**Background**

Households with hard floors and low carpet want the floor swept, vacuumed and wiped daily without doing it themselves. We need a battery-driven robot vacuum cleaner with a mop, which drives itself, returns to its dock and takes orders over home Wi-Fi and from an infrared handset. We are a small-appliance maker who moulds plastics and assembles by hand. Volume is 60,000 a year.

**Goals**

- Sweep a path at least 300 mm wide and wipe one at least 240 mm wide.
- Suction of 1,500 Pa at full power.
- Run 90 minutes on hard floor on one charge.
- Hold 0.7 L of dust (gross) and 0.6 L of water.
- Drive at 0.25 m/s or more.
- Cross bevelled door sills 10 mm high.
- Stop for furniture touched from ahead or from either side, and at a stair edge when driving forward, also in daylight.
- Let the owner empty the dust, fill the water and clear hair without tools.
- Not wet the floor while parked.

**Constraints**

- Pass under furniture 100 mm above the floor and between chair legs 400 mm apart.
- Weigh no more than 3.2 kg without water.
- Charge from our existing dock: 19 V, 0.6 A, through two sprung contacts that touch the underside 86 mm apart, about 50 mm behind the nose, positive on the robot's right. The same supply must also plug in directly, with a 5.5 x 2.1 mm plug.
- Work indoors among dust, hair, grit and splashes.
- Hard tooling is justified, but no assembly step may need shimming, trimming or matched parts.

# The design

## What the floor and the furniture ask

With 0.6 L of water the robot weighs 2.8 + 0.6 = 3.4 kg, or 33 N. I take rolling and mop drag together as a fifth of that, 6.7 N. The 100 mm gap leads to a height of 87.5 mm, and the chair legs to a round body 350 mm wide. The underside is 8 mm up, so a 10 mm sill will touch it.

## Where dust, water and air go

| Choice | Taken | Rejected, and why |
|---|---|---|
| Dust bin | Between the wheels, 180 x 83 x 71 mm outside | At the rear: some 1.8 L of room there would have to hold 1.3 L of dust and water, leaving 0.5 L for fan, ducts, battery, pump and walls, while the middle stands empty |
| Roller drive | Motor above the roller, with a belt | Motor in line: 38 mm long, it would reach from x = 76 to 114, into the side brush's gearbox. The roller would have to be shorter |
| Wheels | Sprung swing arms | Fixed: when the belly rests on a 10 mm sill, they hang 2 mm clear |
| Water feed | Air pump and duckbill valves | Open drip holes: they run while the robot is parked |

From front to rear come caster, side brushes, roller, bin, then fan over tank. Air goes from the roller hood through the bin, a mesh and a HEPA filter to the fan, and out at the back. Foam seals close the joints. The main board lies over the hood; battery and pump take the rear corners.

The side brushes stand at x = ±102 and reach 70, so they sweep 2 x 172 = 344 mm. They bring dirt to a mouth 141 mm wide. The mop is T-shaped: a tongue between the wheels, and wings 274 mm across behind them.

## Wheels that follow a sill

Each arm pivots 60 mm ahead of its axle and swings 27°, which lets the wheel drop 28 mm. The tension spring (0.5 mm wire, 40 coils) has a rate of 0.093 N/mm. Stretched 49.5 mm it pulls 4.6 N. On a 51 mm lever against 60 mm, that gives 3.9 N at the tyre. The lighter wheel carries an estimated 8.6 N, so the spring doesn't lift the body. In normal running the gear case rests against a saddle in the housing.

Two 686 bearings carry the axle. The tyre's middle plane lies within 0.2 mm of the inboard bearing's, so the wheel has almost no overhang. The tyre is moulded over its hub, so the mould sets the 69 mm diameter and with it the mop's height.

## Torque needed and torque given

Wheels and side brushes share one spur train, 5 x 3.5 x 3.3 = 57.75:1. The roller has 3:1 in gears and 2:1 in the belt. I allow 0.73 efficiency for three gear stages and 0.85 for the roller's gear stage and belt. Brush drags are assumptions to be tested.

| Axis | Needs | Gets |
|---|---|---|
| Wheel, 80 rpm | 6.7 N / 2 x 34.5 mm = 0.12 N m | 3 W at 4,800 rpm: 6.0 mN m x 57.75 x 0.73 = 0.25 N m; rated at 0.15 |
| Side brush, 148 rpm | 0.04 N m | 1.5 W at 8,600 rpm: 0.07 N m |
| Roller, 1,200 rpm | 0.04 N m | 8 W at 7,200 rpm: 0.054 N m |
| Fan, 15,000 rpm | 0.007 N m, or 11 W | 15 W |

At a wheel's 0.45 N m peak, the last mesh carries 0.45 / 0.0132 = 34 N. On a 0.8 module pinion with 4.4 mm of face and a form factor of 0.3, that is 32 MPa. PA6 takes this for short spells. With a grip of 0.8 the lighter tyre slips at 8.6 x 0.8 x 0.0345 = 0.24 N m, well before that.

## Water fed by air pressure

The pump presses air into the tank. Two valves, which open at 1 kPa, feed six drip holes in the mop carrier. The tank's 32 mm of water gives only 0.3 kPa, which can't open the valves by itself.

Air that warms 3 K in a closed tank would gain 1 kPa and press some water out, so the pump's tube has a 0.3 mm bleed hole. At 1 kPa it passes 0.1 L a minute. The pump gives 0.3 L. The 0.2 L left would empty the tank in under 3 minutes, so the software must run the pump in bursts, 2 to 3 s in each minute: about 1 s at most to build the pressure, and 1.7 s to feed 6 ml. That spreads 0.52 L over 90 minutes.

## Knocks and edges

The bumper floats on two pegs with 4 mm of travel. A knock from ahead slides it and trips both switches. One on a flank swings it about the far peg and trips the near switch. Two springs return it with 2 to 4 N.

Four infrared sensors look down. The front pair lies 33 mm ahead of the trailing caster roller, which is 0.11 s at full speed. Each LED is pulsed and the dark reading subtracted. Daylight that swamps a sensor reads as a drop, so the fault is a stop.

## Materials and processes at 60,000 a year

| Pieces | Material | Process and what it asks |
|---|---|---|
| Chassis, shell, deck, hood, housings, tank | ABS | Injection moulded; 0.6° draft, rounded inside corners |
| Bumper; its window | PC-ABS; infrared-passing PC | Injection moulded, bonded |
| Gear arms, side gear cases, belt case | PA6-GF30 | Injection moulded, for stiffness and motor heat; pivot bore drilled straight |
| Gears, pulleys | Acetal, with PA6 for the second gear | Injection moulded; gates sunk in the webs of the gears that run on pins |
| Motor pinions | Brass | Turned and hobbed |
| Axles, caster stem, pins | Steel, stainless steel | Cold headed, knurled; bearing seats ground |
| Roller blades, scraper | NR, EPDM | Rubber moulded |
| Charging plates | Nickelled brass | Stamped; tabs folded on fitting |
| Flat seals, mop cloth, drip mat | Foam, fabric, PET sheet | Die cut |

Motors, fan, pump, battery, Wi-Fi module, belt, bearings, bushes, filters, switches and bristles are bought.

## Keeping 19 V out of the motors

The main board has keyed sockets along its edges. The two 19 V inlets use one connector series and the small motors another, so no inlet fits a motor. Leads run over the board's edge and the wheel housings, with slack at the swing arms. The button's lead is 210 mm long, so the shell can be laid aside. The right brush motor's lead is crossed at its tags, so both brushes sweep inward.

## Building it and opening it

Wheel modules, side gearboxes and roller drive are built first. The chassis takes charging plates, caster, floor sensors, gearboxes, roller unit and wheel modules, then the board, the rear deck and the bin. The shell is screwed on from below, and the bumper goes on with its strip. Battery, roller, brushes, tank and mop come last.

The owner lifts the bin out under a magnetic lid, slides the tank out at the rear, and frees the roller frame by two latches. The battery has its own cover with two screws.

## Check against the brief

| Target | Verdict |
|---|---|
| Sweep 300, wipe 240 mm | Met: 344 mm, and 265 mm for the cloth inside its binding |
| 1,500 Pa | Not shown: the fan is rated for just 1,500 Pa, so filters and leaks leave less at the floor. Their loss has to be measured, and the fan's rating raised by it |
| 90 minutes, hard floor | Met by the sum, if the drags above hold. Fan at 3/4 speed takes 6.3 W, pump 0.2 and electronics 1.5, or 8 W. Roller, wheels and side brushes take 5.9, 2.7 and 1.7 W from their motors, which are 0.6 efficient: (5.9 + 2.7 + 1.7) / 0.6 + 8 = 25 W, or 38 Wh. The pack's 3 Ah cells hold 43 Wh; 2.2 Ah cells would hold 31.7 Wh and fall 6 Wh short. A full charge takes at least 3 Ah / 0.6 A = 5 hours |
| 0.7 L dust | Met gross: 0.94 L inside, less 0.13 L for filters and lid wells, is 0.8 L |
| 0.6 L water | Missed: about 17,900 mm² x 32 mm, less the sloping rim, baffles and bosses, is 0.52 L. The tank must be 5 mm deeper, which adds 0.09 L. That lifts the seam and all above it, so the heights of deck, fan, ducts, bin, sensors, shell and bumper have to be worked out anew |
| 0.25 m/s | Met: 80 rpm x 217 mm = 0.29 m/s |
| 10 mm bevelled sill | Doubtful: once the sill carries the body, each tyre is pressed down only by its spring's 3.9 N and about 1 N of the arm's own weight. The grip of 2 x 4.9 x 0.8 = 7.8 N is little more than the 6.7 N of drag, and the belly's rubbing on the sill comes on top. The wheel springs must be stronger, but with the arm's weight stay under the 8.6 N at the tyre that would lift the body; then to be tested |
| Furniture and stair stops | To be tested |
| No tools for dust, water, hair | Met for dust, water and the roller; pulling off the side brushes and the caster's pin by hand is to be tested. Hair behind a wheel needs a screwdriver, as the wheel has no room to slide off its axle. Will the buyer accept that, or pay for wheel modules that unclip downward by hand? |
| Dry when parked | Met by the sum only with a drip mat, which isn't in the model yet. The valves hold back the water's own head. Warming by 3 K swells half a litre of air by 5 ml, and the bleed passes 30 ml a minute at only 0.1 kPa; whether dust can clog it is to be tested. The damp cloth must rest on this light grey plastic sheet, 320 x 220 x 1 mm, which is to come in the box and lie under mop and wheels only. Removable double-sided tape holds it to the floor, so that mop and tyres don't push it away. The charging plates are 6 mm from where the caster stands and the wheels 171 mm, so the mat moves the plates by 1 x 6 / 171 = 0.04 mm, which the dock's sprung contacts follow |
| 100 mm and 400 mm gaps | Met: 87.5 high (92.5 with the deeper tank), 350 wide, 354 long |
| 3.2 kg | Met: 2.8 kg |
| Dock and plug | Met: plates 86 mm apart, plus on the right; 5.5 x 2.1 jack |
| Docking, Wi-Fi, handset | Wi-Fi missed, the rest to be tested: two infrared receivers look ahead, and the main board carries a Wi-Fi module in its right rear corner, but the software has still to be written |
| Dust, hair, grit, splashes | To be tested: nothing seals the shell's vents and joints against splashes, so the circuit boards must be lacquered, all but their sockets, switches and sensors; the model doesn't show this yet |
| No shimming or matching | To be tested: slots and play take up the spacing of pins and screws, but the belt runs on fixed centres without a tensioner, so the tolerances of its length and centres have to be added up before release |

Trade-offs I accept:

- A square 10 mm sill stops the robot, because it is as high as the caster roller's axle, and the scraper's lip faces it without a ramp.
- The axles lie 49 mm behind the middle, so a turn on the spot sweeps a radius of 179 + 49 = 228 mm.
- At full suction and rated torque it draws 2.5 A and runs about 70 minutes.
- Dust reaches the bin's inlet at a little over 0.4 L.
- No sensor watches for stairs behind, so the software must limit reversing to floor it has just driven over, or to its own length from a dock that it sees. Backing out by that length puts its tail 2 x 354 = 708 mm from where its nose stood in the dock, so the manual must tell the owner to keep the dock at least 1 m from stairs.
- It charges only with the power switch on.

The model that follows still lacks the deeper tank, the drip mat, the lacquer and the stronger wheel springs. I won't release it until these, the fan's rating, the belt's tolerances and the software are done; the wheels wait for the buyer's answer.

design.py (build123d, millimetres) builds the pieces and their assembly, and ends with product, the parts list, where each made piece names the folder of its shop programs. Its other words: bodies: what moves as one, the first standing still; joins: how the copies of a body hold; joints: a tree, each at 0 in the pose drawn; after: joints that move first; stops: copies that meet at the end of a range; couples: gears, screws, belts and cables; followers: pushed along until they touch; rolls: how it runs on the floor; springs: their two ends; cables: drawn only; order: each copy with the way it comes from, and how far; show: about six seconds of the product at work; along: threaded on before the wire is fixed; bends: pressed aside as the other moves; limbs: a latch, tab or flap that bends as part of its piece; yearly: how many are made in a year; spec: the ratings, loads, sizes and flows of such a product; turn: leaves its place by turning; drives: what moves each axis; tools: tool points with their payload. Part 1 of 4:

FILE: design.py
"""Round robot vacuum and mop. The front is toward -y; +x is the robot's left."""

from functools import cache
from math import acos, atan2, cos, degrees, hypot, pi, radians, sin, sqrt, tan

from build123d import *


SIDES = (1, -1)  # left, right
DRAFT, SHUT_OFF = 0.6, 3  # of walls, and of notches where the mould's halves shut on each other
CORNER_R, ROOT_R = 1, 0.5  # inside corners between walls, and at the roots of ribs and bosses

# Body
BODY_R, HEIGHT, FLAT_R = 175, 87.5, 149.5
UNDER, RIM_Z, SEAM = 8, 24, 45  # underside, top of its cone, seam of the shells
WALL, FRONT_R, EDGE_R = 2.2, 165.2, 8
SHOULDER_X, SHOULDER_Y = 165, -3.5
LIP_R, LIP_SHIFT = 169.2, 3  # the chassis's lip, which stops the bumper before its switches do
FLOOR, CEILING = UNDER + WALL, HEIGHT - WALL
SLOPE = (RIM_Z - UNDER) / (BODY_R - FLAT_R)
SKIRT_R = BODY_R - 0.35  # what the draft leaves at the seam
WELL_D, SHELL_WELLS = 8.5, [(s * x, y) for x, y in ((55, -108), (159, 5)) for s in SIDES]
WELL_TOP = 66
REAR_WELLS, DECK_WELLS = [(s * 108, 118) for s in SIDES], [(s * 93.3, 80) for s in SIDES]

# Tapping screws: pilot, clearance hole, boss, depth of the pilot
LARGE = {"pilot": 2.3, "clear": 3.2, "boss": 6, "depth": 8.6}
SMALL = {"pilot": 1.75, "clear": 2.4, "boss": 4.6, "depth": 6}

# Bumper
BUMPER_TRAVEL, BUMPER_END = 4, -6.5
BUMPER_DIAGONAL, WINDOW_DIAGONAL = 2.3, 2.6  # how far the parting crosses the end faces of the bumper and its window
SWAY, SWAY_ANGLE = 3.2, 1.2  # a knock on one flank swings it about the far peg, and its ends this far sideways
STRIP_R, STRIP_SCREW_R, STRIP_ANGLES = 166.3, 168, [s * a for a in (13, 48, 82.7) for s in SIDES]
STRIP_SLITS = [(4.5, 11.5), (14.5, 26.5)]  # degrees from straight ahead
STRIP_Z, STRIP_T, STRIP_BOSS, CROWN_R, LAP = 13.7, 2.8, 6, 150, 3
GUIDE_PEG, GUIDE_D, SKIDS = (55, -144), 4, [s * a for a in (33, 66) for s in SIDES]
RETURN_X, RETURN_Z, RETURN_SEAT, RETURN_LENGTH, RETURN_D, RETURN_WIRE = 52, 38, -162, 24, 6, 0.45
TRIP_ANGLE, TRIP_R, TRIP_Z = 40, 165.6, 33  # bumper switches, whose levers a knock from ahead or from their side presses about 2.8 of 3.8
SWITCH_HOLES, SWITCH_PIVOT, SWITCH_SWING = 6.5, (-5.8, 5.4), 17  # subminiature microswitch, 2 mm holes

# Spur train of the wheels and side brushes: module, pinion, wheel
STAGES = [(0.5, 10, 50), (0.6, 12, 42), (0.8, 10, 33)]
SHIFT, BACKLASH = 0.35, 0.06
LEVELS = [(0.6, 3.1), (3.6, 6.8), (7.3, 11.7)]  # the three wheels, from the motor's wall
WEB_T, END_PLAY = 1.5, 0.1  # the wheels' webs; their play over the bosses that hold them 0.5 off the wall
SPANS = [m * (a + b) / 2 for m, a, b in STAGES]
SECOND_X, FIRST_X, MOTOR_X = SPANS[2], SPANS[2] + SPANS[1], sum(SPANS)
CASE_R, CASE_MID_R, CASE_END_R, CASE_SIDE, CASE_WALL, CASE_SEAM, CASE_DEPTH, CASE_TOP = 16.1, 15.3, 13.7, 2, 1.6, 9, 12.2, 13.7
TRAIN_CASE = [(0, 0, CASE_R), (FIRST_X, 0, CASE_MID_R), (MOTOR_X, 0, CASE_END_R), (FIRST_X, 0, CASE_MID_R)]
LUG_R = CASE_R + 2.4
PIN_D, PIN_BORE, PIN_SLIP, PIN_LENGTH, PINION_LENGTH = 2, 1.98, 2.1, 16, 4.5
PIN_KNURL = (0.3, 1.7)  # from a pin's end; it stays within the shallowest seat
MOTOR_370, MOTOR_385, MOTOR_TAP = (24.4, 30.8, 17, 3, 2), (27.7, 38, 16, 2.5, 2.3), 4  # can, length, spacing and size of the screws, shaft

# Wheels and suspension
WHEEL_D, TYRE_W, WHEEL_X, AXLE_Y = 69, 26, 118, 49
BLOCKS, GROOVE_W, MIDDLE_GROOVE, TREAD = 40, 0.9, 2.2, 0.9
AXLE_Z, HUB_R = WHEEL_D / 2, 30.5
WHEEL_SLOT, ARM_SLOT = (102, 134.5, 10, 89), (149.5, 24.8, 65.5)
ARM_X, ARM_ANGLE = 134.8, 30
ARM_LUGS = [(*(LUG_R * f(radians(146)) for f in (cos, sin)), 146), (7, LUG_R, 90), (33, -LUG_R, -90), (56.3, 13.7, 60)]
AXLE_D, AXLE_COLLAR, AXLE_HEX, AXLE_END, AXLE_THREAD = 6, 7.2, 5, -26, 7.5
BEARING_D, BEARING_W, BEARING_Z = 13, 5, (-19.5, -5)  # 686 ball bearings
HUB_GAP = 0.5  # between the hub and the bearing beside it, so that the hub's screw loads no balls
AXLE_SHOULDER = BEARING_Z[0] - HUB_GAP
PIVOT, PIVOT_D, PIVOT_BORE, PIVOT_LENGTH, ARM_SWING = (-11, 28), 3, 3.05, 22, 27.2  # 28 of drop at the axle
LEVER_LEAN, LEVER_LENGTH, LEVER_W, LEVER_T = 13, 52.5, 7, 3
HOOK = (PIVOT[0] - LEVER_LENGTH * sin(radians(LEVER_LEAN)), PIVOT[1] + LEVER_LENGTH * cos(radians(LEVER_LEAN)))
SPRING_X, SPRING_LENGTH, SPRING_D, SPRING_WIRE = 139.6, 80, 6, 0.5
COLLAR_Z, HOUSING_TOP, EAR_T = 25, 75, 2.4
HOUSING_PLAN = [(102, -8), (132, -8), (132, -28), (139, -28), (149.7, -17), (149.7, 67), (135, 67), (135, 90), (102, 90)]
HOUSING_EARS = [(112, -14.5, -90), (156.3, 32, 0), (142, 73.6, 45)]
SADDLE = (133.6, 44, 56)  # the housing's up-stop over the axle: inner face, front, rear
LIFT_SWITCH = (119, 9.4)  # at full drop the arm's peg presses its lever 3.3 of 3.8

# Side brushes
BRUSH_AT, BRUSH_R, BRUSH_HUB_R, SLEEVE_R, SLEEVE_W, TUFT_W = (102, -96.5), 70, 11.5, 18.5, 5.5, 14
BRUSH_ANGLE = {1: 96, -1: 13}
DISH_R, DISH_HOLE_R = 28, 14
DISH_Z, GEARBOX_Z, GEARBOX_ANGLE, BRUSH_Z, TUFT_Z, BRUSH_SQUARE = 14, 17.5, 60, 3.4, 5.8, 4.6
SIDE_LUGS = [(-LUG_R, 0, 180), (22, LUG_R, 90), (22, -LUG_R, -90)]
SIDE_EARS = [(36, 21, 90), (36, -21, -90)]

# Roller, its frame, hood and drive
ROLLER_Y, ROLLER_R, CORE_R, ROW_HALF, TWIST, ROW_AHEAD, TUFTS = -61, 21, 12.5, 66, 37, 65.5, 40
ROLLER_Z = ROLLER_R
CORE_HALF, CORE_BORE, CORE_TAPER, DRIVE_SQUARE, ROLLER_STUB = 68.5, 18.6, 1.2, 5.55, 8.5
ROW_HOLE, TUFT_DEPTH, STUDS = 2, 3, [s * z for z in (6, 23, 40, 57) for s in SIDES]  # holes for the tufts and for the blades' studs
FRAME_X, FRAME_Y, FRAME_T = 82, (-92.9, -27.5), 2
MOUTH_X, MOUTH_Y, SCRAPER_W = 70.3, (-86.5, -37.8), 11.5
LATCH_Y, LATCH_X, SCOOP_R, BARB_X = (-43.8, -27.5), 91.8, 8.4, 35
CATCH_Z, CATCH_DEPTH, LATCH_TOP, LATCH_T, LATCH_TAPER, FLANGE_Z = 15.2, 1.2, 29, 1.8, 2.8, 16
SCRAPER_T, SCRAPER_BEAD = 1.2, (2.2, 3.5)  # its root lies under the hood's rear wall, and the bead behind that wall
HOOD_X, HOOD_R, HOOD_WALL, FIN_T, CAP_W = 71.7, 24, 2.2, 2.4, 14
HOOD_EARS = [(s * x, y, a) for x, y, a in ((22, -98, -90), (55, -24.2, 90)) for s in SIDES]
DUCT_X, DUCT_Z = 36, (45.4, 66)
BELT_STAGE, PULLEYS, BELT_PITCH, BELT_TEETH, BELT_W = (0.5, 10, 30), (12, 24), 2, 50, 6  # GT2 belt
PULLEY_R = [n * BELT_PITCH / (2 * pi) - 0.25 for n in PULLEYS]
BELT_FREE = BELT_PITCH * (BELT_TEETH - sum(PULLEYS) / 2)
BELT_SPAN = (BELT_FREE + sqrt(BELT_FREE**2 - 8 * (PULLEY_R[1] - PULLEY_R[0]) ** 2)) / 4
ROLLER_MOTOR_X = BELT_SPAN + BELT_STAGE[0] * sum(BELT_STAGE[1:]) / 2
DRIVE_X, DRIVE_ANGLE, BELT_GEAR_TOP, BELT_Z, DRIVE_BOSS = 75.6, 50, 3.4, 4.8, 17
BELT_CASE = [(0, 0, 10.7), (ROLLER_MOTOR_X, 0, CASE_END_R)]
BELT_LUGS = [(29, -15.1, -90), (29, 15.1, 90), (7, -13.7, -90)]
DRIVE_BUSH, COVER_BUSH, END_BUSH = (10, 13, 4), (4, 7, 4), (3, 6, 4)  # sintered bushes

# Caster
CASTER_Y, CASTER_WELL_R, CASTER_RING_R, CUP_R, TRAIL = -133.5, 24.5, 27.3, 22, 12
CASTER_R, CASTER_W, CASTER_PIN, CUP_RIB_X = 10, 21.5, (3, 30), 6.5
CUP_Z, CUP_ROOF, STEM_D, STEM_GROOVE, SOCKET_Z = (5.5, 15, 23), 21, 3, (2.3, 0.65), (29, 38)

# Charging plates and infrared sensors
PLATE_AT, PLATE, PLATE_BORDER = (43, -127), (27.5, 17), (35, 25)
PLATE_T, PLATE_LEG, PLATE_TAB = 0.4, 15, (5, 4)
CLIFF_R, CLIFF_ANGLES, CLIFF_WINDOW = 158, [s * a for a in (11.8, 76.8) for s in SIDES], (17, 7.5)
CLIFF_SCOOP = [(-8, -4), (8, -4), (15.2, 6.3), (-15.2, 6.3)]
SCOOP_Z, CLIFF_BOARD_Z, OBSTACLE_Z, OBSTACLE_ANGLES = 17.2, 24.5, 47, (0, 30, -30, 63, -63)
SENSOR_BOARD = [(-7.5, -8), (7.5, -8), (14.5, -3.5), (14.5, 1.6), (7.5, 3.8), (-7.5, 3.8), (-14.5, 1.6), (-14.5, -3.5)]
SENSOR_HOLES, SENSOR_T, PAIR_X = [(s * 11.6, -1.2) for s in SIDES], 1.2, 4
WINDOW_Z, WINDOW_WALL = (SCOOP_Z - 2.8, SCOOP_Z + 2, SCOOP_Z + 3.2), 1  # a cliff window's face, seat and top
SHROUD, SHROUD_WALL, SHROUD_EAR = (7.6, -1.8, 11.7, 5.4), 1.2, 1  # over an obstacle sensor: half width, rear, front, height

# Top shell, lid, button, main board
BAY = (91.5, -22.5, 65)  # half width, front, rear
LID_X, LID_REAR, LID_T, LID_OPEN, HINGE_R = 99, 69, 2.2, 96, 3.25
HINGE, HINGE_GAP = (-29.5, HEIGHT - HINGE_R), HINGE_R * tan(radians(LID_OPEN / 2))
HEEL = (-1.7, -3.8)  # the tip of the lid's heel, from the hinge
HEEL_REACH, TROUGH_Z = HEEL[0] * cos(radians(LID_OPEN)) - HEEL[1] * sin(radians(LID_OPEN)), HINGE[1] - hypot(*HEEL) - 0.4
FINGER_R, FINGER_Z = 14, HEIGHT - LID_T - 6  # the floor of the scoop behind the lid
LID_MAGNETS, LID_MAGNET_Z, MAGNET_GAP = [(s * 88, 60) for s in SIDES], 83.6, 0.5  # two pairs keep the lid shut, with about 7 N at its edge
BUTTON_Y, BUTTON_D, BUTTON_POSTS, BUTTON_ROOT, BUTTON_BOARD_Z = -128, 24, 21, 22, 74
BEACON, BEACON_WINDOW, DIVIDER = (4.2, -155.5), 12, (170.5, 62)  # the two dock receivers; half the width of their window; reach and foot of the fin between them
KEY_H, BUTTON_SWING = 5.4, 1.1  # the stem's height over its board, and its swing until it bears on the 5 mm key switch
BOARD, BOARD_Z, BOARD_T = (-80, 80, -100, -28), 70, 1.6
BOARD_POSTS = [(s * x, y) for x, y in ((58, -42), (22, -81)) for s in SIDES]
RADIO, RADIO_AT = (13.2, 16.6, 2.4), (-70.5, -37)  # the Wi-Fi module, with its antenna at the board's rear edge
FRONT_ROW, SIDE_ROW, REAR_ROW = -95.5, 75.5, -40
SOCKETS = {  # x, y, turn, series (JST XH, PH or GH), pins; like plugs have like pins: 2-way XH for the 19 V inlets, 2-way PH for motors
    "left brush": (SIDE_ROW, -87, 90, "PH", 2), "right brush": (-SIDE_ROW, -87, 90, "PH", 2),
    "left cliff": (SIDE_ROW, -77.5, 90, "GH", 4), "right cliff": (-SIDE_ROW, -77.5, 90, "GH", 4),
    "left wheel": (SIDE_ROW, -64, 90, "PH", 6), "right wheel": (-SIDE_ROW, -64, 90, "PH", 6),
    "left lift": (SIDE_ROW, -51, 90, "GH", 2), "right lift": (-SIDE_ROW, -51, 90, "GH", 2),
    "left wall": (66, FRONT_ROW, 0, "GH", 4), "right wall": (-66, FRONT_ROW, 0, "GH", 4),
    "left bumper": (44, FRONT_ROW, 0, "GH", 2), "right bumper": (-44, FRONT_ROW, 0, "GH", 2),
    "left obstacle": (34.5, FRONT_ROW, 0, "GH", 4), "right obstacle": (-34.5, FRONT_ROW, 0, "GH", 4),
    "left front cliff": (16.5, FRONT_ROW, 0, "GH", 4), "right front cliff": (-16.5, FRONT_ROW, 0, "GH", 4),
    "roller": (25.5, FRONT_ROW, 0, "PH", 2), "dock": (-25.5, FRONT_ROW, 0, "XH", 2),
    "button": (5, FRONT_ROW, 0, "GH", 6), "front obstacle": (-6.5, FRONT_ROW, 0, "GH", 4),
    "battery": (70, REAR_ROW, 0, "XH", 5), "switch": (46, REAR_ROW, 0, "XH", 4),
    "fan": (-46, REAR_ROW, 0, "PH", 4), "pump": (-35, REAR_ROW, 0, "PH", 2), "jack": (-26, REAR_ROW, 0, "XH", 2),
}
SOCKET_H, PITCH, CORE_D = {"XH": 7, "PH": 6, "GH": 4.2}, {"XH": 2.5, "PH": 2, "GH": 1.25}, {"XH": 1.3, "PH": 1.2, "GH": 0.9}
SENSOR_SOCKET, BUTTON_SOCKET = (0, -4.6), (9.5, 7)

# Bin and air way
BIN, BIN_TOP, BIN_WALL, BIN_R = (90, -20.3, 62.8), 81, 1.8, 8
BIN_GATE, GATE_RELIEF = (0, (BIN[1] + BIN[2]) / 2), (11, 0.6)  # the sprue under its floor; width and depth of the relief that clears a gate's stub
BIN_KEY = 17  # the rear corners of bay, bin and bin lid are cut off, so each fits one way only
PRESS_WINDOW, LEAF = (13, 69.5, 78.5), (34, 68.6, 79.4, 1.7)  # the bin lid's latch: half width, bottom and top of its window, and of its leaf, with the thickness
OUTLET_X, OUTLET_Z, FILTER, SEAL_T = 36, (47, 70), (90, 64.5, 12), 3
FLAP_H, FLAP_OPEN = DUCT_Z[1] - DUCT_Z[0] + 4, 60
FILTER_GAP, FILTER_FRONT = 2, 43.7  # room for its seal on the rear wall; the guides' faces
BIN_MAGNET = (46, -13)  # for the main board's sensor
FAN_Y, FAN_Z, FAN_R, FAN_INLET, FAN_OUTLET, FAN_H = 120, 60, 34, 26, (9, 34, 40), 16
FAN_EARS = [(38 * cos(radians(a)), 38 * sin(radians(a)), a) for a in (120, 210, 330)]
TUNNEL_R, TUNNEL_TOP, DUCT_WALL, DUCT_EARS, DUCT_EAR_Z = 27, 58, 1.8, [(s * 33, 89, 90 - s * 90) for s in SIDES], 54.5

# Rear deck, battery, pump, tank
DECK_T = 2
DECK = SEAM + DECK_T
BATTERY_AT, CELL_D, PACK = (65.5, 106.5), 18.4, (37.6, 70)  # four 18650 cells in a square, with their protection board at the front end
HATCH_LUGS = [(BATTERY_AT[0] + s * 24.5, BATTERY_AT[1], 90 - s * 90) for s in SIDES]
ALCOVE_X, ALCOVE_Y, ALCOVE_TOP, ROCKER_X, JACK_X, PANEL_Z = (-76, -34), 150, 75, -64, -45.5, 60.5
PUMP_AT, PUMP_Z, PUMP_EARS, AIR_PORT, AIR_SEAT = (-76, 112), 61, 10.5, (-76, 82), 0.9
POCKET_X, POCKET_Y = 85, (67.3, 96)  # the chassis's notch for the tank
TANK_TOP, TANK_WALL, TANK_LID, FILLER, FILLER_D = 42.3, 2, 2.4, (0, 104), 16
TONGUE_X, TONGUE_Y, TONGUE_T, TANK_BARB = 8, 128, 2, (149.5, 154.5, 2)  # the tank's latch: half width, root, thickness; front, rear and depth of its barb
GRIP_X, GRIP_Y, GRIP_Z, THUMB_Z = 28, 157.5, 31, 32.8  # the finger wells in its rear face, their lip, and the latch's thumb piece
DIRECTOR, MELT = (0.9, 0.4), (1.2, 0.19)  # width and height of the lid's ridge for welding, and of the rim's groove that it melts into
VALVES, MOP_MAGNETS, MOP_PEGS = ([(s * x, y) for s in SIDES] for x, y in ((45, 82), (72, 112), (20, 132)))

# Mop
PAD_R, PAD_X, PAD_FRONT, PAD_WING, BINDING, SEAMS = 171, 100.5, -5.5, 90, 4.5, (48.5, 99.5)
CARRIER_Z, CARRIER_T, TAPE, TAPE_Y, DRIP_Y = 4.1, 1.6, (160, 16, 0.8), (26, 118), (8, 44, 68)
PAD_Z, PAD_T, BINDING_T = 0.1, 4.2, 3  # the pile is squeezed by 5%, which leaves the weight on the wheels
TAPE_SUNK, NOSE = 0.5, (7, 2.4)  # the recess for a hook tape; length and rise of the ramp at the carrier's front edge


# ---------------------------------------------------------------- sketches and features


def polar(r, angle, x=0, y=0):
    return x + r * cos(radians(angle)), y + r * sin(radians(angle))


def rect(x0, x1, y0, y1, r=0):
    with BuildSketch() as s:
        with Locations(((x0 + x1) / 2, (y0 + y1) / 2)):
            Rectangle(abs(x1 - x0), abs(y1 - y0))
        if r:
            fillet(s.vertices(), r)
    return s.sketch


def centred(w, h, r=0, at=(0, 0)):
    return rect(at[0] - w / 2, at[0] + w / 2, at[1] - h / 2, at[1] + h / 2, r)


def disc(d, *at):
    with BuildSketch() as s:
        with Locations(*[p[:2] for p in at] or [(0, 0)]):
            Circle(d / 2)
    return s.sketch


def poly(points):
    """A polygon; a third number rounds that corner."""
    with BuildSketch() as s:
        Polygon(*[p[:2] for p in points], align=None)
        for p in points:
            if len(p) > 2:
                fillet(s.vertices().sort_by_distance((*p[:2], 0))[0], p[2])
    return s.sketch


def hull(*circles):
    """A band drawn round circles (x, y, r), listed anticlockwise."""
    pairs = list(zip(circles, circles[1:] + circles[:1]))
    out = [degrees(atan2(b[1] - a[1], b[0] - a[0]) - acos((a[2] - b[2]) / hypot(b[0] - a[0], b[1] - a[1]))) for a, b in pairs]
    with BuildSketch() as s:
        with BuildLine():
            for k, (a, b) in enumerate(pairs):
                CenterArc(a[:2], a[2], out[k - 1], (out[k] - out[k - 1]) % 360)
                Line(polar(a[2], out[k], *a[:2]), polar(b[2], out[k], *b[:2]))
        make_face()
    return s.sketch


def lugs(places, d, length):
    """Round-ended tabs (x, y, outward angle) that reach back by length."""
    return Sketch([hull((x, y, d / 2), (*polar(-length, a, x, y), d / 2)).face() for x, y, a in places])


def grown(outline, by):
    with BuildSketch() as s:
        add(outline)
        offset(amount=by, kind=Kind.INTERSECTION)
    return s.sketch


def drafted(outline, z0, z1, draft=DRAFT):
    """The outline at z0, drawn in by the draft on its way up or down to z1."""
    solids = []
    for face in outline.faces():
        solid = Solid.extrude(Pos(0, 0, z0) * face, (0, 0, z1 - z0))
        if draft:
            walls = [f for f in solid.faces() if abs(f.normal_at().Z) < 0.5]
            solid = solid.draft(walls, Plane.XY.offset(z0), draft if z1 > z0 else -draft)
        solids.append(solid)
    return solids


def block(outline, z0, z1, draft=DRAFT):
    return drafted(outline, z0, z1, draft)[0]


def along_x(outline, x0, x1, draft=0):
    """An outline in (y, z), run along x."""
    return Plane.YZ * block(outline, x0, x1, draft)


def along_y(outline, y0, y1, draft=0):
    """An outline in (x, z), run along y."""
    return Plane.XZ * block(outline, -y0, -y1, draft)


def turned(points):
    """A profile in (r, z), revolved about z."""
    return Solid.revolve((Plane.XZ * poly(points)).face(), 360, Axis.Z)


def both(*solids):
    return [*solids, *[s.mirror(Plane.YZ) for s in solids]]


def cut(solids):
    add(solids, mode=Mode.SUBTRACT)


def pad(outline, z0, z1, draft=DRAFT):
    add(drafted(outline, z0, z1, draft))


def pocket(outline, z0, z1, draft=DRAFT):
    cut(drafted(outline, z0, z1, draft))


def inside_corners(shape):
    """The edges at which two faces meet in a sharp hollow."""
    normals, edges = {}, ShapeList()
    for face in shape.faces():
        for edge in face.edges():
            normal = face.normal_at(edge @ 0.5)
            if normals.setdefault(edge, normal).cross(normal).dot(edge % 0.5) > 0.4:
                edges.append(edge)
    return edges


def roots(shape, z):
    """The inside corners that lie at that height."""
    return inside_corners(shape).filter_by_position(Axis.Z, z - 0.01, z + 0.01)


def eased(solid, r, but=None):
    """A solid with its edges rounded."""
    edges = inside_corners(Solid(solid.wrapped.Reversed()))
    return solid.fillet(r, edges if but is None else edges - edges.filter_by_position(Axis.Z, but - 0.01, but + 0.01))


def holes(d, places, z0, z1):
    pocket(disc(d, *places), z0, z1, 0)


def pilots(screw, places, z, way=-1, depth=None):
    """Cored holes for tapping screws that enter at z, each with a lead-in."""
    r, depth = screw["pilot"] / 2, depth or screw["depth"]
    core = turned([(0, 0), (r + 0.35, 0), (r, way * 0.35), (r - depth * tan(radians(DRAFT)), way * depth), (0, way * depth)])
    cut([Pos(*p[:2], z) * core for p in places])


def bosses(screw, places, z0, z1):
    """Screw bosses from z0, with their free ends at z1."""
    pad(disc(screw["boss"] + 2 * abs(z1 - z0) * tan(radians(DRAFT)), *places), z0, z1)


def seat(r, mouth, end):
    """The wall of a press seat in (r, z): a lead-in, a taper, and a short parallel land."""
    way = 1 if end > mouth else -1
    land = end - way * min(2.6, abs(end - mouth) - 0.8)
    return [(r + 0.4, mouth), (r + 0.02 * abs(land - mouth), mouth + way * 0.4), (r, land), (r, end)]


def on_rim(r, angle, z=0):
    """A place on the rim, at an angle from straight ahead; its y points outward."""
    return Rot(0, 0, 180 + angle) * Pos(0, r, z)


def gear(module, teeth, pinion=False):
    """Involute spur gear, 20 degrees. A wheel has a tooth on +x, a pinion a gap."""
    shift, alpha = SHIFT if pinion else -SHIFT, radians(20)
    pitch = module * teeth / 2
    base, root, tip = pitch * cos(alpha), pitch - module * (1.25 - shift), pitch + module * min(1 + shift, 1.25)

    def flank(r, middle, side):
        a = acos(min(base / r, 1))
        half = (pi / 2 + 2 * shift * tan(alpha) - BACKLASH / module) / teeth + tan(alpha) - alpha - tan(a) + a
        return polar(r, middle + side * degrees(half))

    edges, step = [], 360 / teeth
    for middle in [(k + pinion / 2) * step for k in range(teeth)]:
        for side in SIDES:
            edges.append(Edge.make_three_point_arc(*[flank(r, middle, side) for r in (root, (root + tip) / 2, tip)]))
        edges.append(Edge.make_line(flank(tip, middle, -1), flank(tip, middle, 1)))
        edges.append(Edge.make_line(flank(root, middle, 1), flank(root, middle + step, -1)))
    return Face(Wire(edges))


def pulley(k):
    """Section of a GT2 pulley."""
    with BuildSketch() as s:
        Circle(PULLEY_R[k])
        with PolarLocations(PULLEY_R[k] - 0.2, PULLEYS[k], 180 / PULLEYS[k]):
            Circle(0.58, mode=Mode.SUBTRACT)
    return s.sketch


# ---------------------------------------------------------------- frames of the drives

# Each gearbox has its output on z, its motor on +x, and z = 0 inside the motor's wall.
ARM = {s: Plane((s * ARM_X, AXLE_Y, AXLE_Z), (0, *polar(1, 180 - ARM_ANGLE)), (s, 0, 0)).location for s in SIDES}
SIDE = {s: Plane((s * BRUSH_AT[0], BRUSH_AT[1], GEARBOX_Z + CASE_TOP), (*polar(1, 90 - s * (90 - GEARBOX_ANGLE)), 0), (0, 0, -1)).location for s in SIDES}
DRIVE = Plane((DRIVE_X, ROLLER_Y, ROLLER_Z), (0, *polar(1, 180 - DRIVE_ANGLE)), (1, 0, 0)).location
ROLLER = Plane((0, ROLLER_Y, ROLLER_Z), (0, *polar(1, 270 - ROW_AHEAD)), (1, 0, 0)).location
BUMPER = Pos(0, -BUMPER_TRAVEL, 0)


def at(frame, x=0, y=0, z=0):
    """A point of a frame, in the robot's coordinates."""
    return tuple((frame * Pos(x, y, z)).position)


def on_arm(y, z):
    """A point of the robot's side view, in the left arm's coordinates."""
    return at(ARM[1].inverse(), ARM_X, y, z)[:2]


# ---------------------------------------------------------------- chassis


def cone_z(r, lift=0):
    return UNDER + (r - FLAT_R) * SLOPE + lift * hypot(1, SLOPE)


@cache
def bowl(lift=0):
    """All that lies above the underside, or above a surface lift further in."""
    knee, far = FLAT_R - lift * (hypot(1, SLOPE) - 1) / SLOPE, BODY_R + 3
    return turned([(0, UNDER + lift), (knee, UNDER + lift), (far, cone_z(far, lift)), (300, cone_z(far, lift)), (300, 200), (0, 200)])


def rim_plan(inset, rear_r, front_r, rear, ahead=0):
    """Full radius behind the shoulders, set back ahead of them for the bumper."""
    y = SHOULDER_Y + inset
    behind = poly([(-BODY_R - 4, y + 1), (-SHOULDER_X, y - 2.8), (SHOULDER_X, y - 2.8), (BODY_R + 4, y + 1), (BODY_R + 4, rear), (-BODY_R - 4, rear)])
    return (disc(2 * (rear_r - inset)) & behind) + (disc(2 * (front_r - inset), (0, -ahead)) & rect(-200, 200, -200, 10))


def chassis_plan(inset=0):
    return rim_plan(inset, BODY_R, FRONT_R, POCKET_Y[1] - inset) - rect(-POCKET_X - inset, POCKET_X + inset, POCKET_Y[0] - inset, 200)


def keyed_plan(size, grow, r, key_r=()):
    """Round corners at the front, and cut corners at the rear."""
    x, front, rear, key = size[0] + grow, size[1] - grow, size[2] + grow, BIN_KEY + grow * (2 - sqrt(2))
    half = [(x, front, r), (x, rear - key, *key_r), (x - key, rear, *key_r)]
    return poly(half + [(-p[0], *p[1:]) for p in half[::-1]])


def bay_plan(grow=0):
    return keyed_plan(BAY, grow, BIN_R + 1 + grow, [2 * CORNER_R + grow])


def dish(lift=0):
    """The hollow of the left side brush, or its back."""
    slope = (DISH_Z - UNDER) / (DISH_R - DISH_HOLE_R)
    r, z = DISH_HOLE_R + lift, DISH_Z + lift * (hypot(1, slope) - slope)
    rim = r + (z - UNDER) / slope
    return Pos(*BRUSH_AT) * turned([(0, UNDER - 1), (rim + 0.1, UNDER - 1), (rim, UNDER + 0.6), (r, z), (r - 0.1, GEARBOX_Z), (0, GEARBOX_Z)])


def window_plan(grow=0):
    """A cliff window with its clip."""
    length, width = CLIFF_WINDOW
    return centred(length + 2 * grow, width + 2 * grow, width / 2 + grow - 0.05) + rect(-4.4 - grow, 4.4 + grow, 0, 5 + grow)


def window_flange(grow=0):
    return rect(-8.8 - grow, 8.8 + grow, -5.2 - grow, 4.2 + grow, 4.2 + grow)


def well_hollows(places, z0, top):
    return [Pos(*p) * turned([(0, z0), (WELL_D / 2, z0), (WELL_D / 2 - (top - z0) * tan(radians(DRAFT)), top - 2), (LARGE["clear"] / 2, top - 2), (LARGE["clear"] / 2, top), (0, top)]) for p in places]


def wells(places, z0, top, socket=1.5):
    """Towers for screws from below; a socket on top centres the top shell's boss."""
    pad(disc(WELL_D + 3.2, *places), z0, top + socket)
    if socket:
        cut([Pos(*p, top) * turned([(0, 0), (3.15, 0), (3.6, socket), (0, socket)]) for p in places])


def on_sensors(angles):
    return [at(on_rim(CLIFF_R, a), *hole) for a in angles for hole in SENSOR_HOLES]


def on_trips():
    return [at(on_rim(TRIP_R, s * TRIP_ANGLE), k * SWITCH_HOLES / 2) for s in SIDES for k in SIDES]


def roller_opening():
    """Its halves below and above the floor's top, where it is narrowest, and a relief for the frame's gate."""
    outline = rect(-FRAME_X - 0.3, FRAME_X + 0.3, FRAME_Y[0] - 0.3, FRAME_Y[1] + 0.3) + rect(-LATCH_X, LATCH_X, LATCH_Y[0] - 0.6, FRAME_Y[1] + 0.3)
    relief = centred(GATE_RELIEF[0], 2 * GATE_RELIEF[1], at=(0, FRAME_Y[1] + 0.3))
    return [*[block(outline, FLOOR, z, -DRAFT) for z in (UNDER - 1, FLANGE_Z + 1)], block(relief, UNDER + 0.6, FLANGE_Z + 1, -SHUT_OFF)]


def wheel_opening():
    with BuildSketch() as s:
        add(rect(*WHEEL_SLOT) + rect(WHEEL_SLOT[0], *ARM_SLOT))
        outer, others = s.vertices().group_by(Axis.X)[-1], s.vertices().filter_by_position(Axis.X, 0, WHEEL_SLOT[1])
        fillet(outer, 1.5)
        fillet([s.vertices().sort_by_distance(v)[0] for v in others], 3)
    return s.sketch


def opening_bevel():
    return block(grown(wheel_opening(), 0.9), UNDER - 0.1, UNDER + 0.9, 45)


def latch_scoop():
    return Pos(LATCH_X, sum(LATCH_Y) / 2) * turned([(0, UNDER - 1), (SCOOP_R + 0.4, UNDER - 1), (SCOOP_R - 2.2, CATCH_Z - 2, 3), (0, CATCH_Z - 2)])


def cliff_scoop():
    return block(poly(CLIFF_SCOOP), UNDER + 1, SCOOP_Z, 2)


def boss_plan(angle, grow=0):
    """All that a screw boss of the bumper sweeps, about its place at rest; the strip's wider pad counts at the two ends."""
    side, r = sin(radians(angle)), (3.5 if abs(angle) > 60 else 2.6) + grow
    middle, half, inward = -BUMPER_TRAVEL / 2 * side, 1 + 3.7 * abs(side) + r, SWAY + (BUMPER_TRAVEL - SWAY) * cos(radians(angle))
    return BUMPER * on_rim(STRIP_SCREW_R, angle) * rect(middle - half, middle + half, -inward - r, 10, r)


def boss_rooms():
    """Through the lip and into the foot of the wall."""
    # They are left open below
    top = STRIP_Z + STRIP_T + STRIP_BOSS + 0.4
    roof = turned([(0, top), (FRONT_R + 0.3, top), (FRONT_R + 0.3 + SEAM - top, SEAM), (0, SEAM)])
    return [block(boss_plan(a, 0.5), UNDER + 5, RIM_Z + 3, SHUT_OFF) - roof for a in STRIP_ANGLES]


def chassis_hollows():
    """All that is sunk into the chassis from below."""
    base, roof = UNDER - 1, CUP_Z[2] + 1.5
    caster = turned([(0, base), (CASTER_RING_R + 1, base), (CASTER_WELL_R, FLOOR + 0.5), (CASTER_WELL_R - 0.2, roof, CORNER_R), (3.9, roof), (3.8, SOCKET_Z[0]), (1.9, SOCKET_Z[0]), (1.58, SOCKET_Z[0] + 0.4), (1.58, SOCKET_Z[0] + 3), (1.66, SOCKET_Z[1]), (0, SOCKET_Z[1])])
    return [
        Pos(0, CASTER_Y) * caster,
        *both(dish(), latch_scoop()),
        *roller_opening(),
        *boss_rooms(),
        *[on_rim(CLIFF_R, a) * cliff_scoop() for a in CLIFF_ANGLES],
        *well_hollows(SHELL_WELLS, base, WELL_TOP),
        *well_hollows(DECK_WELLS, base, SEAM),
    ]


def make_chassis():
    base, stop = UNDER - 1, RETURN_SEAT - BUMPER_TRAVEL + RETURN_LENGTH
    ears = [(s * x, y) for x, y, _ in HOUSING_EARS for s in SIDES]
    mounts = [at(SIDE[s], x, y) for x, y, _ in SIDE_EARS for s in SIDES]
    mount_z = GEARBOX_Z + CASE_TOP
    cliff, obstacle = on_sensors(CLIFF_ANGLES), on_sensors(OBSTACLE_ANGLES)
    with BuildPart() as p:
        # Tray with the bin bay, and the lip that the bumper's strip hooks under
        pad(chassis_plan(), base, SEAM)
        cut(block(chassis_plan(2.1), SEAM, base) & bowl(WALL))
        pad(bay_plan(2.1), base, SEAM)
        fillet(inside_corners(p.part).filter_by(lambda e: e.bounding_box().min.Z > UNDER), CORNER_R)
        cut(eased(block(bay_plan(), SEAM, FLOOR), CORNER_R, SEAM))
        with BuildSketch() as lip:
            with Locations((0, -LIP_SHIFT)):
                Circle(LIP_R)
            add(rect(-200, 200, 0, 200), mode=Mode.SUBTRACT)
            add(disc(2 * FRONT_R - 3), mode=Mode.SUBTRACT)
        add([solid - bowl(WALL) for solid in drafted(lip.sketch, base, RIM_Z + 2, 0)])
        fillet(inside_corners(p.part).sort_by(SortBy.LENGTH)[-1], CORNER_R)
        # Collars for the wheel housings, seats for the roller hood
        with BuildSketch() as collar:
            add(grown(poly(HOUSING_PLAN), 1.8))
            fillet(collar.vertices(), CORNER_R + 1.6)
        add(both(block(collar.sketch, base, COLLAR_Z)))
        fillet(p.edges(Select.NEW), ROOT_R)
        cut(both(eased(block(grown(poly(HOUSING_PLAN), 0.1), COLLAR_Z, base) & bowl(WALL), CORNER_R, COLLAR_Z)))
        pad(rect(-HOOD_X, HOOD_X, FRAME_Y[0] - 2.2, FRAME_Y[0]), base, FLANGE_Z)
        fillet(p.edges(Select.NEW), ROOT_R)
        pad(rect(-HOOD_X, HOOD_X, FRAME_Y[1], BAY[1] - 1), base, FLANGE_Z)
        pocket(Sketch([centred(9, 7, at=e).face() for e in HOOD_EARS[2:]]), SEAM, FLANGE_Z)
        pocket(rect(-POCKET_X - 2.2, POCKET_X + 2.2, POCKET_Y[0] + 0.4, 100), SEAM, TANK_TOP, 0)
        # Screw wells of the top shell, and bosses for the wheel housings and side gearboxes
        wells(SHELL_WELLS, base, WELL_TOP)
        bosses(LARGE, ears, base, COLLAR_Z)
        bosses(LARGE, mounts, base, mount_z)
        fillet(inside_corners(p.part).filter_by(lambda e: e.is_closed and e.center().Z < COLLAR_Z), ROOT_R)
        # Backs of the caster well, dishes, scoops, the deck's screw wells and rooms for the bumper's last bosses
        add([block(boss_plan(a, 1.7) & disc(2 * FRONT_R - 2), base, CLIFF_BOARD_Z - 0.2) for a in STRIP_ANGLES[-2:]])
        with Locations((0, CASTER_Y)):
            add(turned([(0, base), (CASTER_RING_R + 3, base), (CASTER_WELL_R + 2, FLOOR + 1.2, CORNER_R), (CASTER_WELL_R + 1.8, CUP_Z[2] + 3.5, CORNER_R + 2), (5.6, CUP_Z[2] + 3.5, CORNER_R), (5.5, SOCKET_Z[0] + 2), (3.6, SOCKET_Z[0] + 2), (3.5, SOCKET_Z[1]), (0, SOCKET_Z[1])]))
        add(both(dish(WALL), block(disc(2 * SCOOP_R + 3.6, (LATCH_X, sum(LATCH_Y) / 2)), base, CATCH_Z, 8)))
        add([on_rim(CLIFF_R, a) * block(rect(-15, 15, -6, 6.2), base, SCOOP_Z + 2, 2) for a in CLIFF_ANGLES])
        wells(DECK_WELLS, base, SEAM, 0)
        add(both(block(centred(4, 8.4, at=(POCKET_X + 3, DECK_WELLS[0][1])), base, TANK_TOP)))
        mouth = poly([(POCKET_Y[1] - 3.5, TANK_TOP), (POCKET_Y[1] + 0.5, TANK_TOP - 2.8), (POCKET_Y[1] + 0.5, TANK_TOP)])
        cut(both(along_x(mouth, POCKET_X - 1, POCKET_X + 2.2)))  # lead-in of the tank's rails
        # Bosses and pegs
        bosses(LARGE, HOOD_EARS, base, FLANGE_Z + 2)
        bosses(SMALL, cliff, SCOOP_Z + 1, CLIFF_BOARD_Z)
        bosses(SMALL, obstacle, base, OBSTACLE_Z)
        pad(disc(2.2, *cliff[1::2]), CLIFF_BOARD_Z, CLIFF_BOARD_Z + 2)
        pad(disc(2.2, *obstacle[1::2]), OBSTACLE_Z, OBSTACLE_Z + 2.9)
        cut([on_rim(TRIP_R - 2, s * TRIP_ANGLE) * block(centred(14.5, 8), SEAM, TRIP_Z) for s in SIDES])
        pad(disc(4.4, *on_trips()), base + 10, TRIP_Z)
        pad(disc(1.9, *on_trips()[1::2]), TRIP_Z, TRIP_Z + 2.9, 0)
        # Each bumper spring lies in two notches, and bears on a wall behind them
        add(both(block(rect(RETURN_X - 4, RETURN_X + 4, stop - 0.33, stop + 2.2), base, RETURN_Z + 4)))
        add(both(block(centred(10.4, 2, at=(RETURN_X, stop - 4.8)), base, RETURN_Z + 4)))
        cut(both(block(rect(RETURN_X - RETURN_D / 2 - 0.3, RETURN_X + RETURN_D / 2 + 0.3, -170, stop - 2), SEAM, RETURN_Z - RETURN_D / 2 - 0.1)))
        add(bowl(), mode=Mode.INTERSECT)
        # Skids that the bumper's strip slides under
        add([Pos(0, -LIP_SHIFT) * on_rim(LIP_R - 0.85, a) * block(centred(8, 1.4), RIM_Z - 1.8, STRIP_Z + STRIP_T + 0.6) for a in SKIDS])
        # Hollows and openings of the underside
        cut(chassis_hollows())
        cut(both(block(wheel_opening(), base, COLLAR_Z - 2, 0), opening_bevel()))
        cut(both(along_x(poly([(ARM_SLOT[1], UNDER + 0.4), (ARM_SLOT[1] + 3, UNDER + 0.4), (ARM_SLOT[1] + 3, FLOOR + 2), (ARM_SLOT[1] - 2.8, FLOOR + 2)]), ARM_X - 3, ARM_SLOT[0] - 0.4)))
        cut([on_rim(CLIFF_R, a) * block(window_plan(0.15), SCOOP_Z - 1, SCOOP_Z + 3, 0) for a in CLIFF_ANGLES])
        cut([on_rim(CLIFF_R, a) * block(rect(-4.9, 4.9, 0, 5.5), SEAM, SCOOP_Z + 2) for a in CLIFF_ANGLES])
        cut([on_rim(CLIFF_R, a) * block(window_flange(0.2), CLIFF_BOARD_Z, SCOOP_Z + 2) for a in CLIFF_ANGLES[2:]])
        cut(both(block(rect(BARB_X - 6.5, BARB_X + 6.5, FRAME_Y[0] - 3, FRAME_Y[0] + 1), FLANGE_Z, FLOOR + 0.8)))
        for s in SIDES:
            x, y = s * PLATE_AT[0], PLATE_AT[1]
            border = centred(*PLATE_BORDER, 3.5, (x, y)) - centred(PLATE_BORDER[0] - 1.2, PLATE_BORDER[1] - 1.2, 2.9, (x, y))
            slots = Sketch([centred(0.9, PLATE_LEG + 0.4, at=(x + k * (PLATE[0] / 2 - 0.35), y)).face() for k in SIDES])
            cut(drafted(border, base, UNDER + 0.3, 0) + drafted(slots, base, FLOOR + 0.5, 0))
        pocket(disc(GATE_RELIEF[0], BIN_GATE), FLOOR, FLOOR - GATE_RELIEF[1], 60)  # clears the vestige of the bin's gate
        pilots(LARGE, ears, COLLAR_Z, depth=7.8)
        pilots(LARGE, mounts, mount_z, depth=14)
        pilots(LARGE, HOOD_EARS, FLANGE_Z + 2, depth=8.2)
        pilots({"pilot": 1.4, "depth": 4.4}, on_trips()[::2], TRIP_Z)
        pilots(SMALL, cliff[::2], CLIFF_BOARD_Z)
        pilots(SMALL, obstacle[::2], OBSTACLE_Z, depth=9)
    return p.part


def make_charging_plate(folded=True):
    """Its face lies on the underside; the two tabs are folded over the floor after fitting."""
    t, r, top = PLATE_T, PLATE_T, WALL
    x = PLATE[0] / 2
    with BuildPart() as p:
        pad(centred(PLATE[0] - 2 * (t + r), PLATE[1]), -t, 0, 0)
        channel = poly([(-x, top - r), (-x, -t, t + r), (x, -t, t + r), (x, top - r), (x - t, top - r), (x - t, 0, r), (t - x, 0, r), (t - x, top - r)])
        add(along_y(channel, -PLATE_LEG / 2, PLATE_LEG / 2))
        reach = x - t - r - PLATE_TAB[1]
        if folded:
            tab = poly([(x, top - r - 0.5), (x, top + t, t + r), (reach, top + t), (reach, top), (x - t, top, r), (x - t, top - r - 0.5)])
        else:
            tab = rect(x - t, x, top - r - 0.5, top - r + pi / 2 * (r + t / 2) + PLATE_TAB[1])
        add(both(along_y(tab, -PLATE_TAB[0] / 2, PLATE_TAB[0] / 2)))
    return p.part


def window_oval(inset=0):
    length, width = CLIFF_WINDOW
    return centred(length - 2 * inset, width - 2 * inset, width / 2 - inset - 0.05)


def make_cliff_window():
    """A clear cap with two raised panes; the holder's black wall passes through the slot between them."""
    face, seat, top = WINDOW_Z
    with BuildPart() as p:
        pad(window_oval(), seat, face)
        pad(Sketch([rect(s * 0.8, s * 4.4, 0, 5).face() for s in SIDES]), seat, face + 1.2)
        pad(window_flange(), seat, top, 0)
        pad(Sketch([centred(5.4, 4, 1.9, (s * PAIR_X, 0)).face() for s in SIDES]), face, face - 0.4, 0)
        pocket(window_oval(WINDOW_WALL), top, face + 1.1)
        pocket(centred(1.5, 4.9), face, face + 1.1, 0)
    return p.part


def make_cliff_holder():
    """Two black cells between the board and the window, so that only light from the floor reaches the receiver."""
    face, _, top = WINDOW_Z
    with BuildPart() as p:
        pad(window_oval(), top, CLIFF_BOARD_Z - 0.15)
        pad(window_oval(WINDOW_WALL + 0.1), top, face + 1.2)
        pad(centred(1.2, 4.6), face + 1.2, face - 0.4, 0)
        pocket(Sketch([rect(s * 0.8, s * 7.2, -2.5, 2.5, 2.3).face() for s in SIDES]), CLIFF_BOARD_Z - 0.15, top + 1, 0)
        pocket(Sketch([rect(s * 0.9, s * 6.3, -1.6, 1.6, 1.5).face() for s in SIDES]), top + 1, face + 1.2)
    return p.part


def shroud_tunnels():
    x, rear, front, height = SHROUD
    return [eased(block(rect(s * 1.8, s * (x - SHROUD_WALL), rear + 1.1, front + 1), 0, height - SHROUD_WALL, SHUT_OFF), ROOT_R, 0) for s in SIDES]

def make_sensor_shroud():
    """Two black tunnels over an obstacle sensor's pair; the wall between them cuts off the glare from the bumper's window."""
    x, rear, front, height = SHROUD
    with BuildPart() as p:
        pad(rect(-x, x, rear, front), 0, height)
        for s, (ear_x, ear_y) in zip(SIDES, SENSOR_HOLES):
            pad(hull((ear_x, ear_y, 2.7), (s * (x + 0.2), 0.6, 1.2)), 0, SHROUD_EAR, 0)
        cut(shroud_tunnels())
        pocket(rect(-0.65, 0.65, rear + 1.1, front - 1.2), 0, height - SHROUD_WALL)
        holes(SMALL["clear"], SENSOR_HOLES, 0, SHROUD_EAR)
    return p.part


# ---------------------------------------------------------------- caster


def cup_dome(inset=0):
    r, (low, mid, top) = CUP_R - inset, CUP_Z
    with BuildSketch() as s:
        with BuildLine():
            ThreePointArc((0, low + inset), (r * 0.45, low + inset + 1.3), (r * 0.86, mid - 4.2 + inset * 0.6))
            TangentArc((r * 0.86, mid - 4.2 + inset * 0.6), (r - 0.2, mid + 1), tangent=(1, 0.75))
            Polyline((r - 0.2, mid + 1), (r, top), (0, top), (0, low + inset))
        make_face()
    return Solid.revolve((Plane.XZ * s.sketch).face(), 360, Axis.Z)


def roller_pocket(grow=0):
    x = CASTER_W / 2 + 0.6 + grow
    return poly([(-x, -30), (x, -30), (x, -1.2 + grow), (0, 2.9 + grow, 12), (-x, -1.2 + grow)])


def make_caster_cup():
    x, r, pin_z = CASTER_W / 2 + 0.6, CASTER_PIN[0] / 2, CASTER_R
    with BuildPart() as p:
        add(cup_dome())
        add([Pos(0, 0, -1.6) * cup_dome() & block(hull((s * CUP_RIB_X, -2, 2), (s * CUP_RIB_X, 17, 2)), CUP_Z[1], 0, 2) for s in SIDES])
        add([cup_dome() & solid for solid in drafted(disc(11, *[(s * x, -TRAIL) for s in SIDES]), CUP_Z[1], 0)])
        pad(disc(10, *[(s * (x - 0.4), -TRAIL + 0.5) for s in SIDES]), CUP_Z[1] + 1, pin_z - 2.6, 2)
        hollow = cup_dome(1.7) - block(roller_pocket(1.8), 0, CUP_Z[2] + 1) - block(rect(-20, 20, -TRAIL - 3.5, -TRAIL + 3.5), 0, pin_z + 3.3)
        cut(eased(hollow.solid(), ROOT_R, CUP_Z[2]))
        add(turned([(0, CUP_Z[2]), (3.5, CUP_Z[2]), (3.4, SOCKET_Z[0] - 0.4), (3, SOCKET_Z[0]), (0, SOCKET_Z[0])]))
        fillet(roots(p.part, CUP_Z[2]), ROOT_R)
        pocket(roller_pocket(), 0, CUP_ROOF)
        fillet(roots(p.part, CUP_ROOF).filter_by(Axis.Y), CORNER_R)
        # Keyhole slots that the pin snaps into
        keyhole = disc(2 * r, (-TRAIL, pin_z)) + poly([(-TRAIL - r + 0.2, pin_z), (-TRAIL - r + 0.2, pin_z - 1.2), (-TRAIL - r - 0.3, pin_z - 3), (-TRAIL + r + 0.3, pin_z - 3), (-TRAIL + r - 0.2, pin_z - 1.2), (-TRAIL + r - 0.2, pin_z)])
        cut(along_x(keyhole, -CASTER_PIN[1] / 2 - 0.1, CASTER_PIN[1] / 2 + 0.1))
        holes(STEM_D - 0.06, [(0, 0)], CUP_ROOF, SOCKET_Z[0])
    return p.part


def make_caster_roller():
    half, end_r, bore = CASTER_W / 2, CASTER_R - 1.9, CASTER_PIN[0] / 2 + 0.1
    with BuildPart() as p:
        with BuildSketch(Plane.XZ):
            with BuildLine():
                ThreePointArc((end_r, -half), (CASTER_R, 0), (end_r, half))
                Polyline((end_r, half), (bore + 0.12, half), (bore, 0), (bore + 0.12, -half), (end_r, -half))
            make_face()
        revolve(axis=Axis.Z)
        cut([turned([(3.2, s * half), (end_r - 1.3, s * half), (end_r - 1.5, s), (3.4, s)]) for s in SIDES])
    return p.part


def stem_profile():
    r, head, tip = STEM_D / 2, CUP_ROOF - 0.9, SOCKET_Z[1] + 2.5
    return [(0, head), (1.6, head), (1.8, head + 0.2), (1.8, CUP_ROOF), (r, CUP_ROOF), (r, tip - 0.5), (r - 0.3, tip), (0, tip)]


def make_caster_stem():
    """Knurled into the cup; the groove takes a DIN 6799 2.3 clip."""
    d, width = STEM_GROOVE
    with BuildPart() as p:
        add(turned(stem_profile()))
        pocket(disc(STEM_D + 1) - disc(d), SOCKET_Z[1] + 0.1, SOCKET_Z[1] + 0.1 + width, 0)
    return p.part


# ---------------------------------------------------------------- bumper


def bumper_sector():
    y = BUMPER_END
    return poly([(-BODY_R - 4, y + 1), (-SHOULDER_X, y - 2.8), (SHOULDER_X, y - 2.8), (BODY_R + 4, y + 1), (BODY_R + 4, -200), (-BODY_R - 4, -200)])


def end_facets(base, z, inward, draft):
    """Half of each end face is drafted the other way, so that the mould parts along its diagonal and shuts at over 4 degrees.
    The face is drafted from base; its diagonal runs from the outer edge at the seam to z, where it lies so much further inward."""
    slope, lean, x = 3.8 / (BODY_R + 4 - SHOULDER_X), tan(radians(DRAFT)), SKIRT_R - 0.1
    y = BUMPER_END - 2.8 + slope * (x - SHOULDER_X) - (SEAM - base) * lean * hypot(1, slope)
    slope += 2.1 * lean * (z - SEAM) / inward
    return both(block(poly([(x - 4, y - 4 * slope), (x + 1, y + slope), (x + 1, y + 3), (x - 4, y + 3)]), SEAM, z, draft))


def strip_screws():
    return [at(on_rim(STRIP_SCREW_R, a)) for a in STRIP_ANGLES]


def spring_seat():
    """A face for the left bumper spring, between two cheeks."""
    foot, top = STRIP_Z + STRIP_T, RETURN_Z + 4
    cheeks = [block(centred(1.5, 12, at=(RETURN_X + k * 4.1, RETURN_SEAT - 4.2 + k * 0.9)), foot, top) for k in SIDES]
    return block(rect(RETURN_X - 3.9, RETURN_X + 3.9, -170, RETURN_SEAT + 0.22), foot, top) + cheeks


def seat_relief():
    """Room for the chassis's lip under the spring seats."""
    return block(disc(2 * SKIRT_R - 4.9), STRIP_Z + STRIP_T, RETURN_Z - 4)


def seat_core():
    """The steel under the left spring seat; a pad on the bumper's wall follows its leaning sides."""
    return block(rect(RETURN_X - 4.9, RETURN_X + 4.9, -171, RETURN_SEAT + 2.8), RETURN_Z - 4, STRIP_Z + STRIP_T, -SHUT_OFF)


def make_bumper():
    foot, outer, inner = STRIP_Z + STRIP_T, SKIRT_R + 0.1, SKIRT_R - 2.1
    with BuildPart() as p:
        add(turned([(inner - 0.3, foot), (outer - 0.3, foot), (outer, SEAM), (inner + 1, SEAM), (inner + 0.95, SEAM + LAP), (inner + 0.03, SEAM + LAP)]))
        add([on_rim(STRIP_SCREW_R, a) * block(lugs([(0, 0, -90)], SMALL["boss"], 3.4), foot, foot + STRIP_BOSS) for a in STRIP_ANGLES])
        inside = block(disc(2 * inner + 1), foot, SEAM, 0)
        add(both(((spring_seat() + seat_core()) & inside) - [block(disc(2 * FRONT_R + 1.2), foot, SEAM, 0), seat_relief()]))
        add(block(bumper_sector(), foot - 1, SEAM + LAP + 1), mode=Mode.INTERSECT)
        cut(end_facets(foot - 1, foot, BUMPER_DIAGONAL, -DRAFT))
        holes(SMALL["pilot"], strip_screws(), foot, foot + 3)
        pocket(disc(SMALL["pilot"] + 0.09, *strip_screws()), foot + STRIP_BOSS, foot + 3)
    return p.part


def make_bumper_window():
    """The bumper's upper half, in infrared-passing PC; its pegs slide and swing in the top shell's slots."""
    outer, inner, t = SKIRT_R + 0.1, SKIRT_R - 2.3, HEIGHT - CEILING
    with BuildPart() as p:
        add(turned([(inner + 1.25, SEAM), (outer, SEAM), (outer - 0.5, HEIGHT, EDGE_R), (CROWN_R + 0.5, HEIGHT, 0.8), (CROWN_R + 0.5, CEILING), (inner - 0.5, CEILING, EDGE_R - t), (inner - 0.04, SEAM + LAP + 0.1), (inner + 1.2, SEAM + LAP + 0.1)]))
        add(block(bumper_sector(), SEAM - 1, HEIGHT + 1), mode=Mode.INTERSECT)
        cut(end_facets(SEAM - 1, HEIGHT - EDGE_R, WINDOW_DIAGONAL, DRAFT))
        add([Pos(s * GUIDE_PEG[0], GUIDE_PEG[1]) * turned([(0, CEILING), (GUIDE_D / 2, CEILING), (GUIDE_D / 2, CEILING - 2.6), (GUIDE_D / 2 - 0.5, CEILING - 4), (0, CEILING - 4)]) for s in SIDES])
    return p.part


def make_bumper_strip():
    top = STRIP_Z + STRIP_T
    with BuildPart() as p:
        add(turned([(STRIP_R, top), (STRIP_R + 0.1, STRIP_Z), (SKIRT_R - 0.3, STRIP_Z, 2), (SKIRT_R - 0.2, top)]))
        add(block(bumper_sector(), STRIP_Z - 1, top + 1, 0), mode=Mode.INTERSECT)
        slits = [disc(2 * STRIP_R + 1.8) & poly([(0, 0), polar(200, start - 90), polar(200, end - 90)]) for start, end in STRIP_SLITS]
        cut(both(*[block(slit, STRIP_Z, top, 0) for slit in slits]))
        pad(disc(6.6, *strip_screws()), top, STRIP_Z)
        holes(4.8, strip_screws(), STRIP_Z, STRIP_Z + 1.5)
        holes(SMALL["clear"] + 0.4, strip_screws(), STRIP_Z, top)
    return p.part


# ---------------------------------------------------------------- top shell, lid, button


def shell_body(inset=0):
    """The top shell's outside, or its room."""
    def drum(r, top, edge):
        return turned([(0, SEAM), (r - inset, SEAM), (r - inset - 0.5, top - inset, edge), (0, top - inset)])

    rear = drum(SKIRT_R, HEIGHT, EDGE_R - inset) & block(rim_plan(inset, BODY_R + 2, CROWN_R + 0.45 - SWAY, 200, SWAY), SEAM, HEIGHT + 1)
    return rear + drum(FRONT_R - 0.4, CEILING - 0.1, 3.2 - inset)


def lid_plan(grow=0):
    front = HINGE[0] - HINGE_GAP
    return poly([(-LID_X - grow, front - grow), (LID_X + grow, front - grow), (LID_X + grow, LID_REAR + grow, 14 + grow), (-LID_X - grow, LID_REAR + grow, 14 + grow)])


def finger_scoop(grow=0):
    """It reaches under the lid's rear edge."""
    top, floor = CEILING + 0.5 if grow else HEIGHT + 1, FINGER_Z - grow
    r = FINGER_R + grow * 0.4
    return Pos(0, LID_REAR + 1) * turned([(0, top), (r + top - floor, top), (r, floor, 5 + grow), (0, floor)])


def top_hollows():
    """All that is sunk into the top shell from above."""
    floor, (y, z) = HEIGHT - LID_T, HINGE
    seat, foot = LID_MAGNET_Z - 0.3, LID_MAGNET_Z - MAGNET_GAP - 3
    trough = rect(-LID_X + 2, LID_X - 2, y - HINGE_GAP + 0.01, y + HEEL_REACH + 0.03)
    notch = disc(PIN_D + 0.2, (y, z)) + rect(y - PIN_D / 2 - 0.1, y + PIN_D / 2 + 0.1, z, HEIGHT)
    slots = [hull((s * GUIDE_PEG[0], GUIDE_PEG[1] - BUMPER_TRAVEL + 0.4, GUIDE_D / 2 + 0.4), (s * GUIDE_PEG[0], GUIDE_PEG[1] - 0.4, GUIDE_D / 2 + 0.4)) for s in SIDES]
    return [
        block(lid_plan(), HEIGHT + 1, floor - 0.02, 0),
        block(bay_plan(0.42), floor + 0.1, SEAM),
        eased(block(trough, floor, TROUGH_Z), CORNER_R, floor),
        along_x(notch, 0.1 - LID_X, LID_X - 0.1),
        finger_scoop(),
        *[Pos(*m) * turned([(0, floor), (4.7, floor), (4.65, seat), (3.05, seat), (3.05, foot), (0, foot)]) for m in LID_MAGNETS],
        *[block(slot, CEILING, CEILING - 2.6, 0) for slot in slots],
        block(disc(BUTTON_D + 0.5, (0, BUTTON_Y)), HEIGHT + 1, CEILING, 0),
    ]
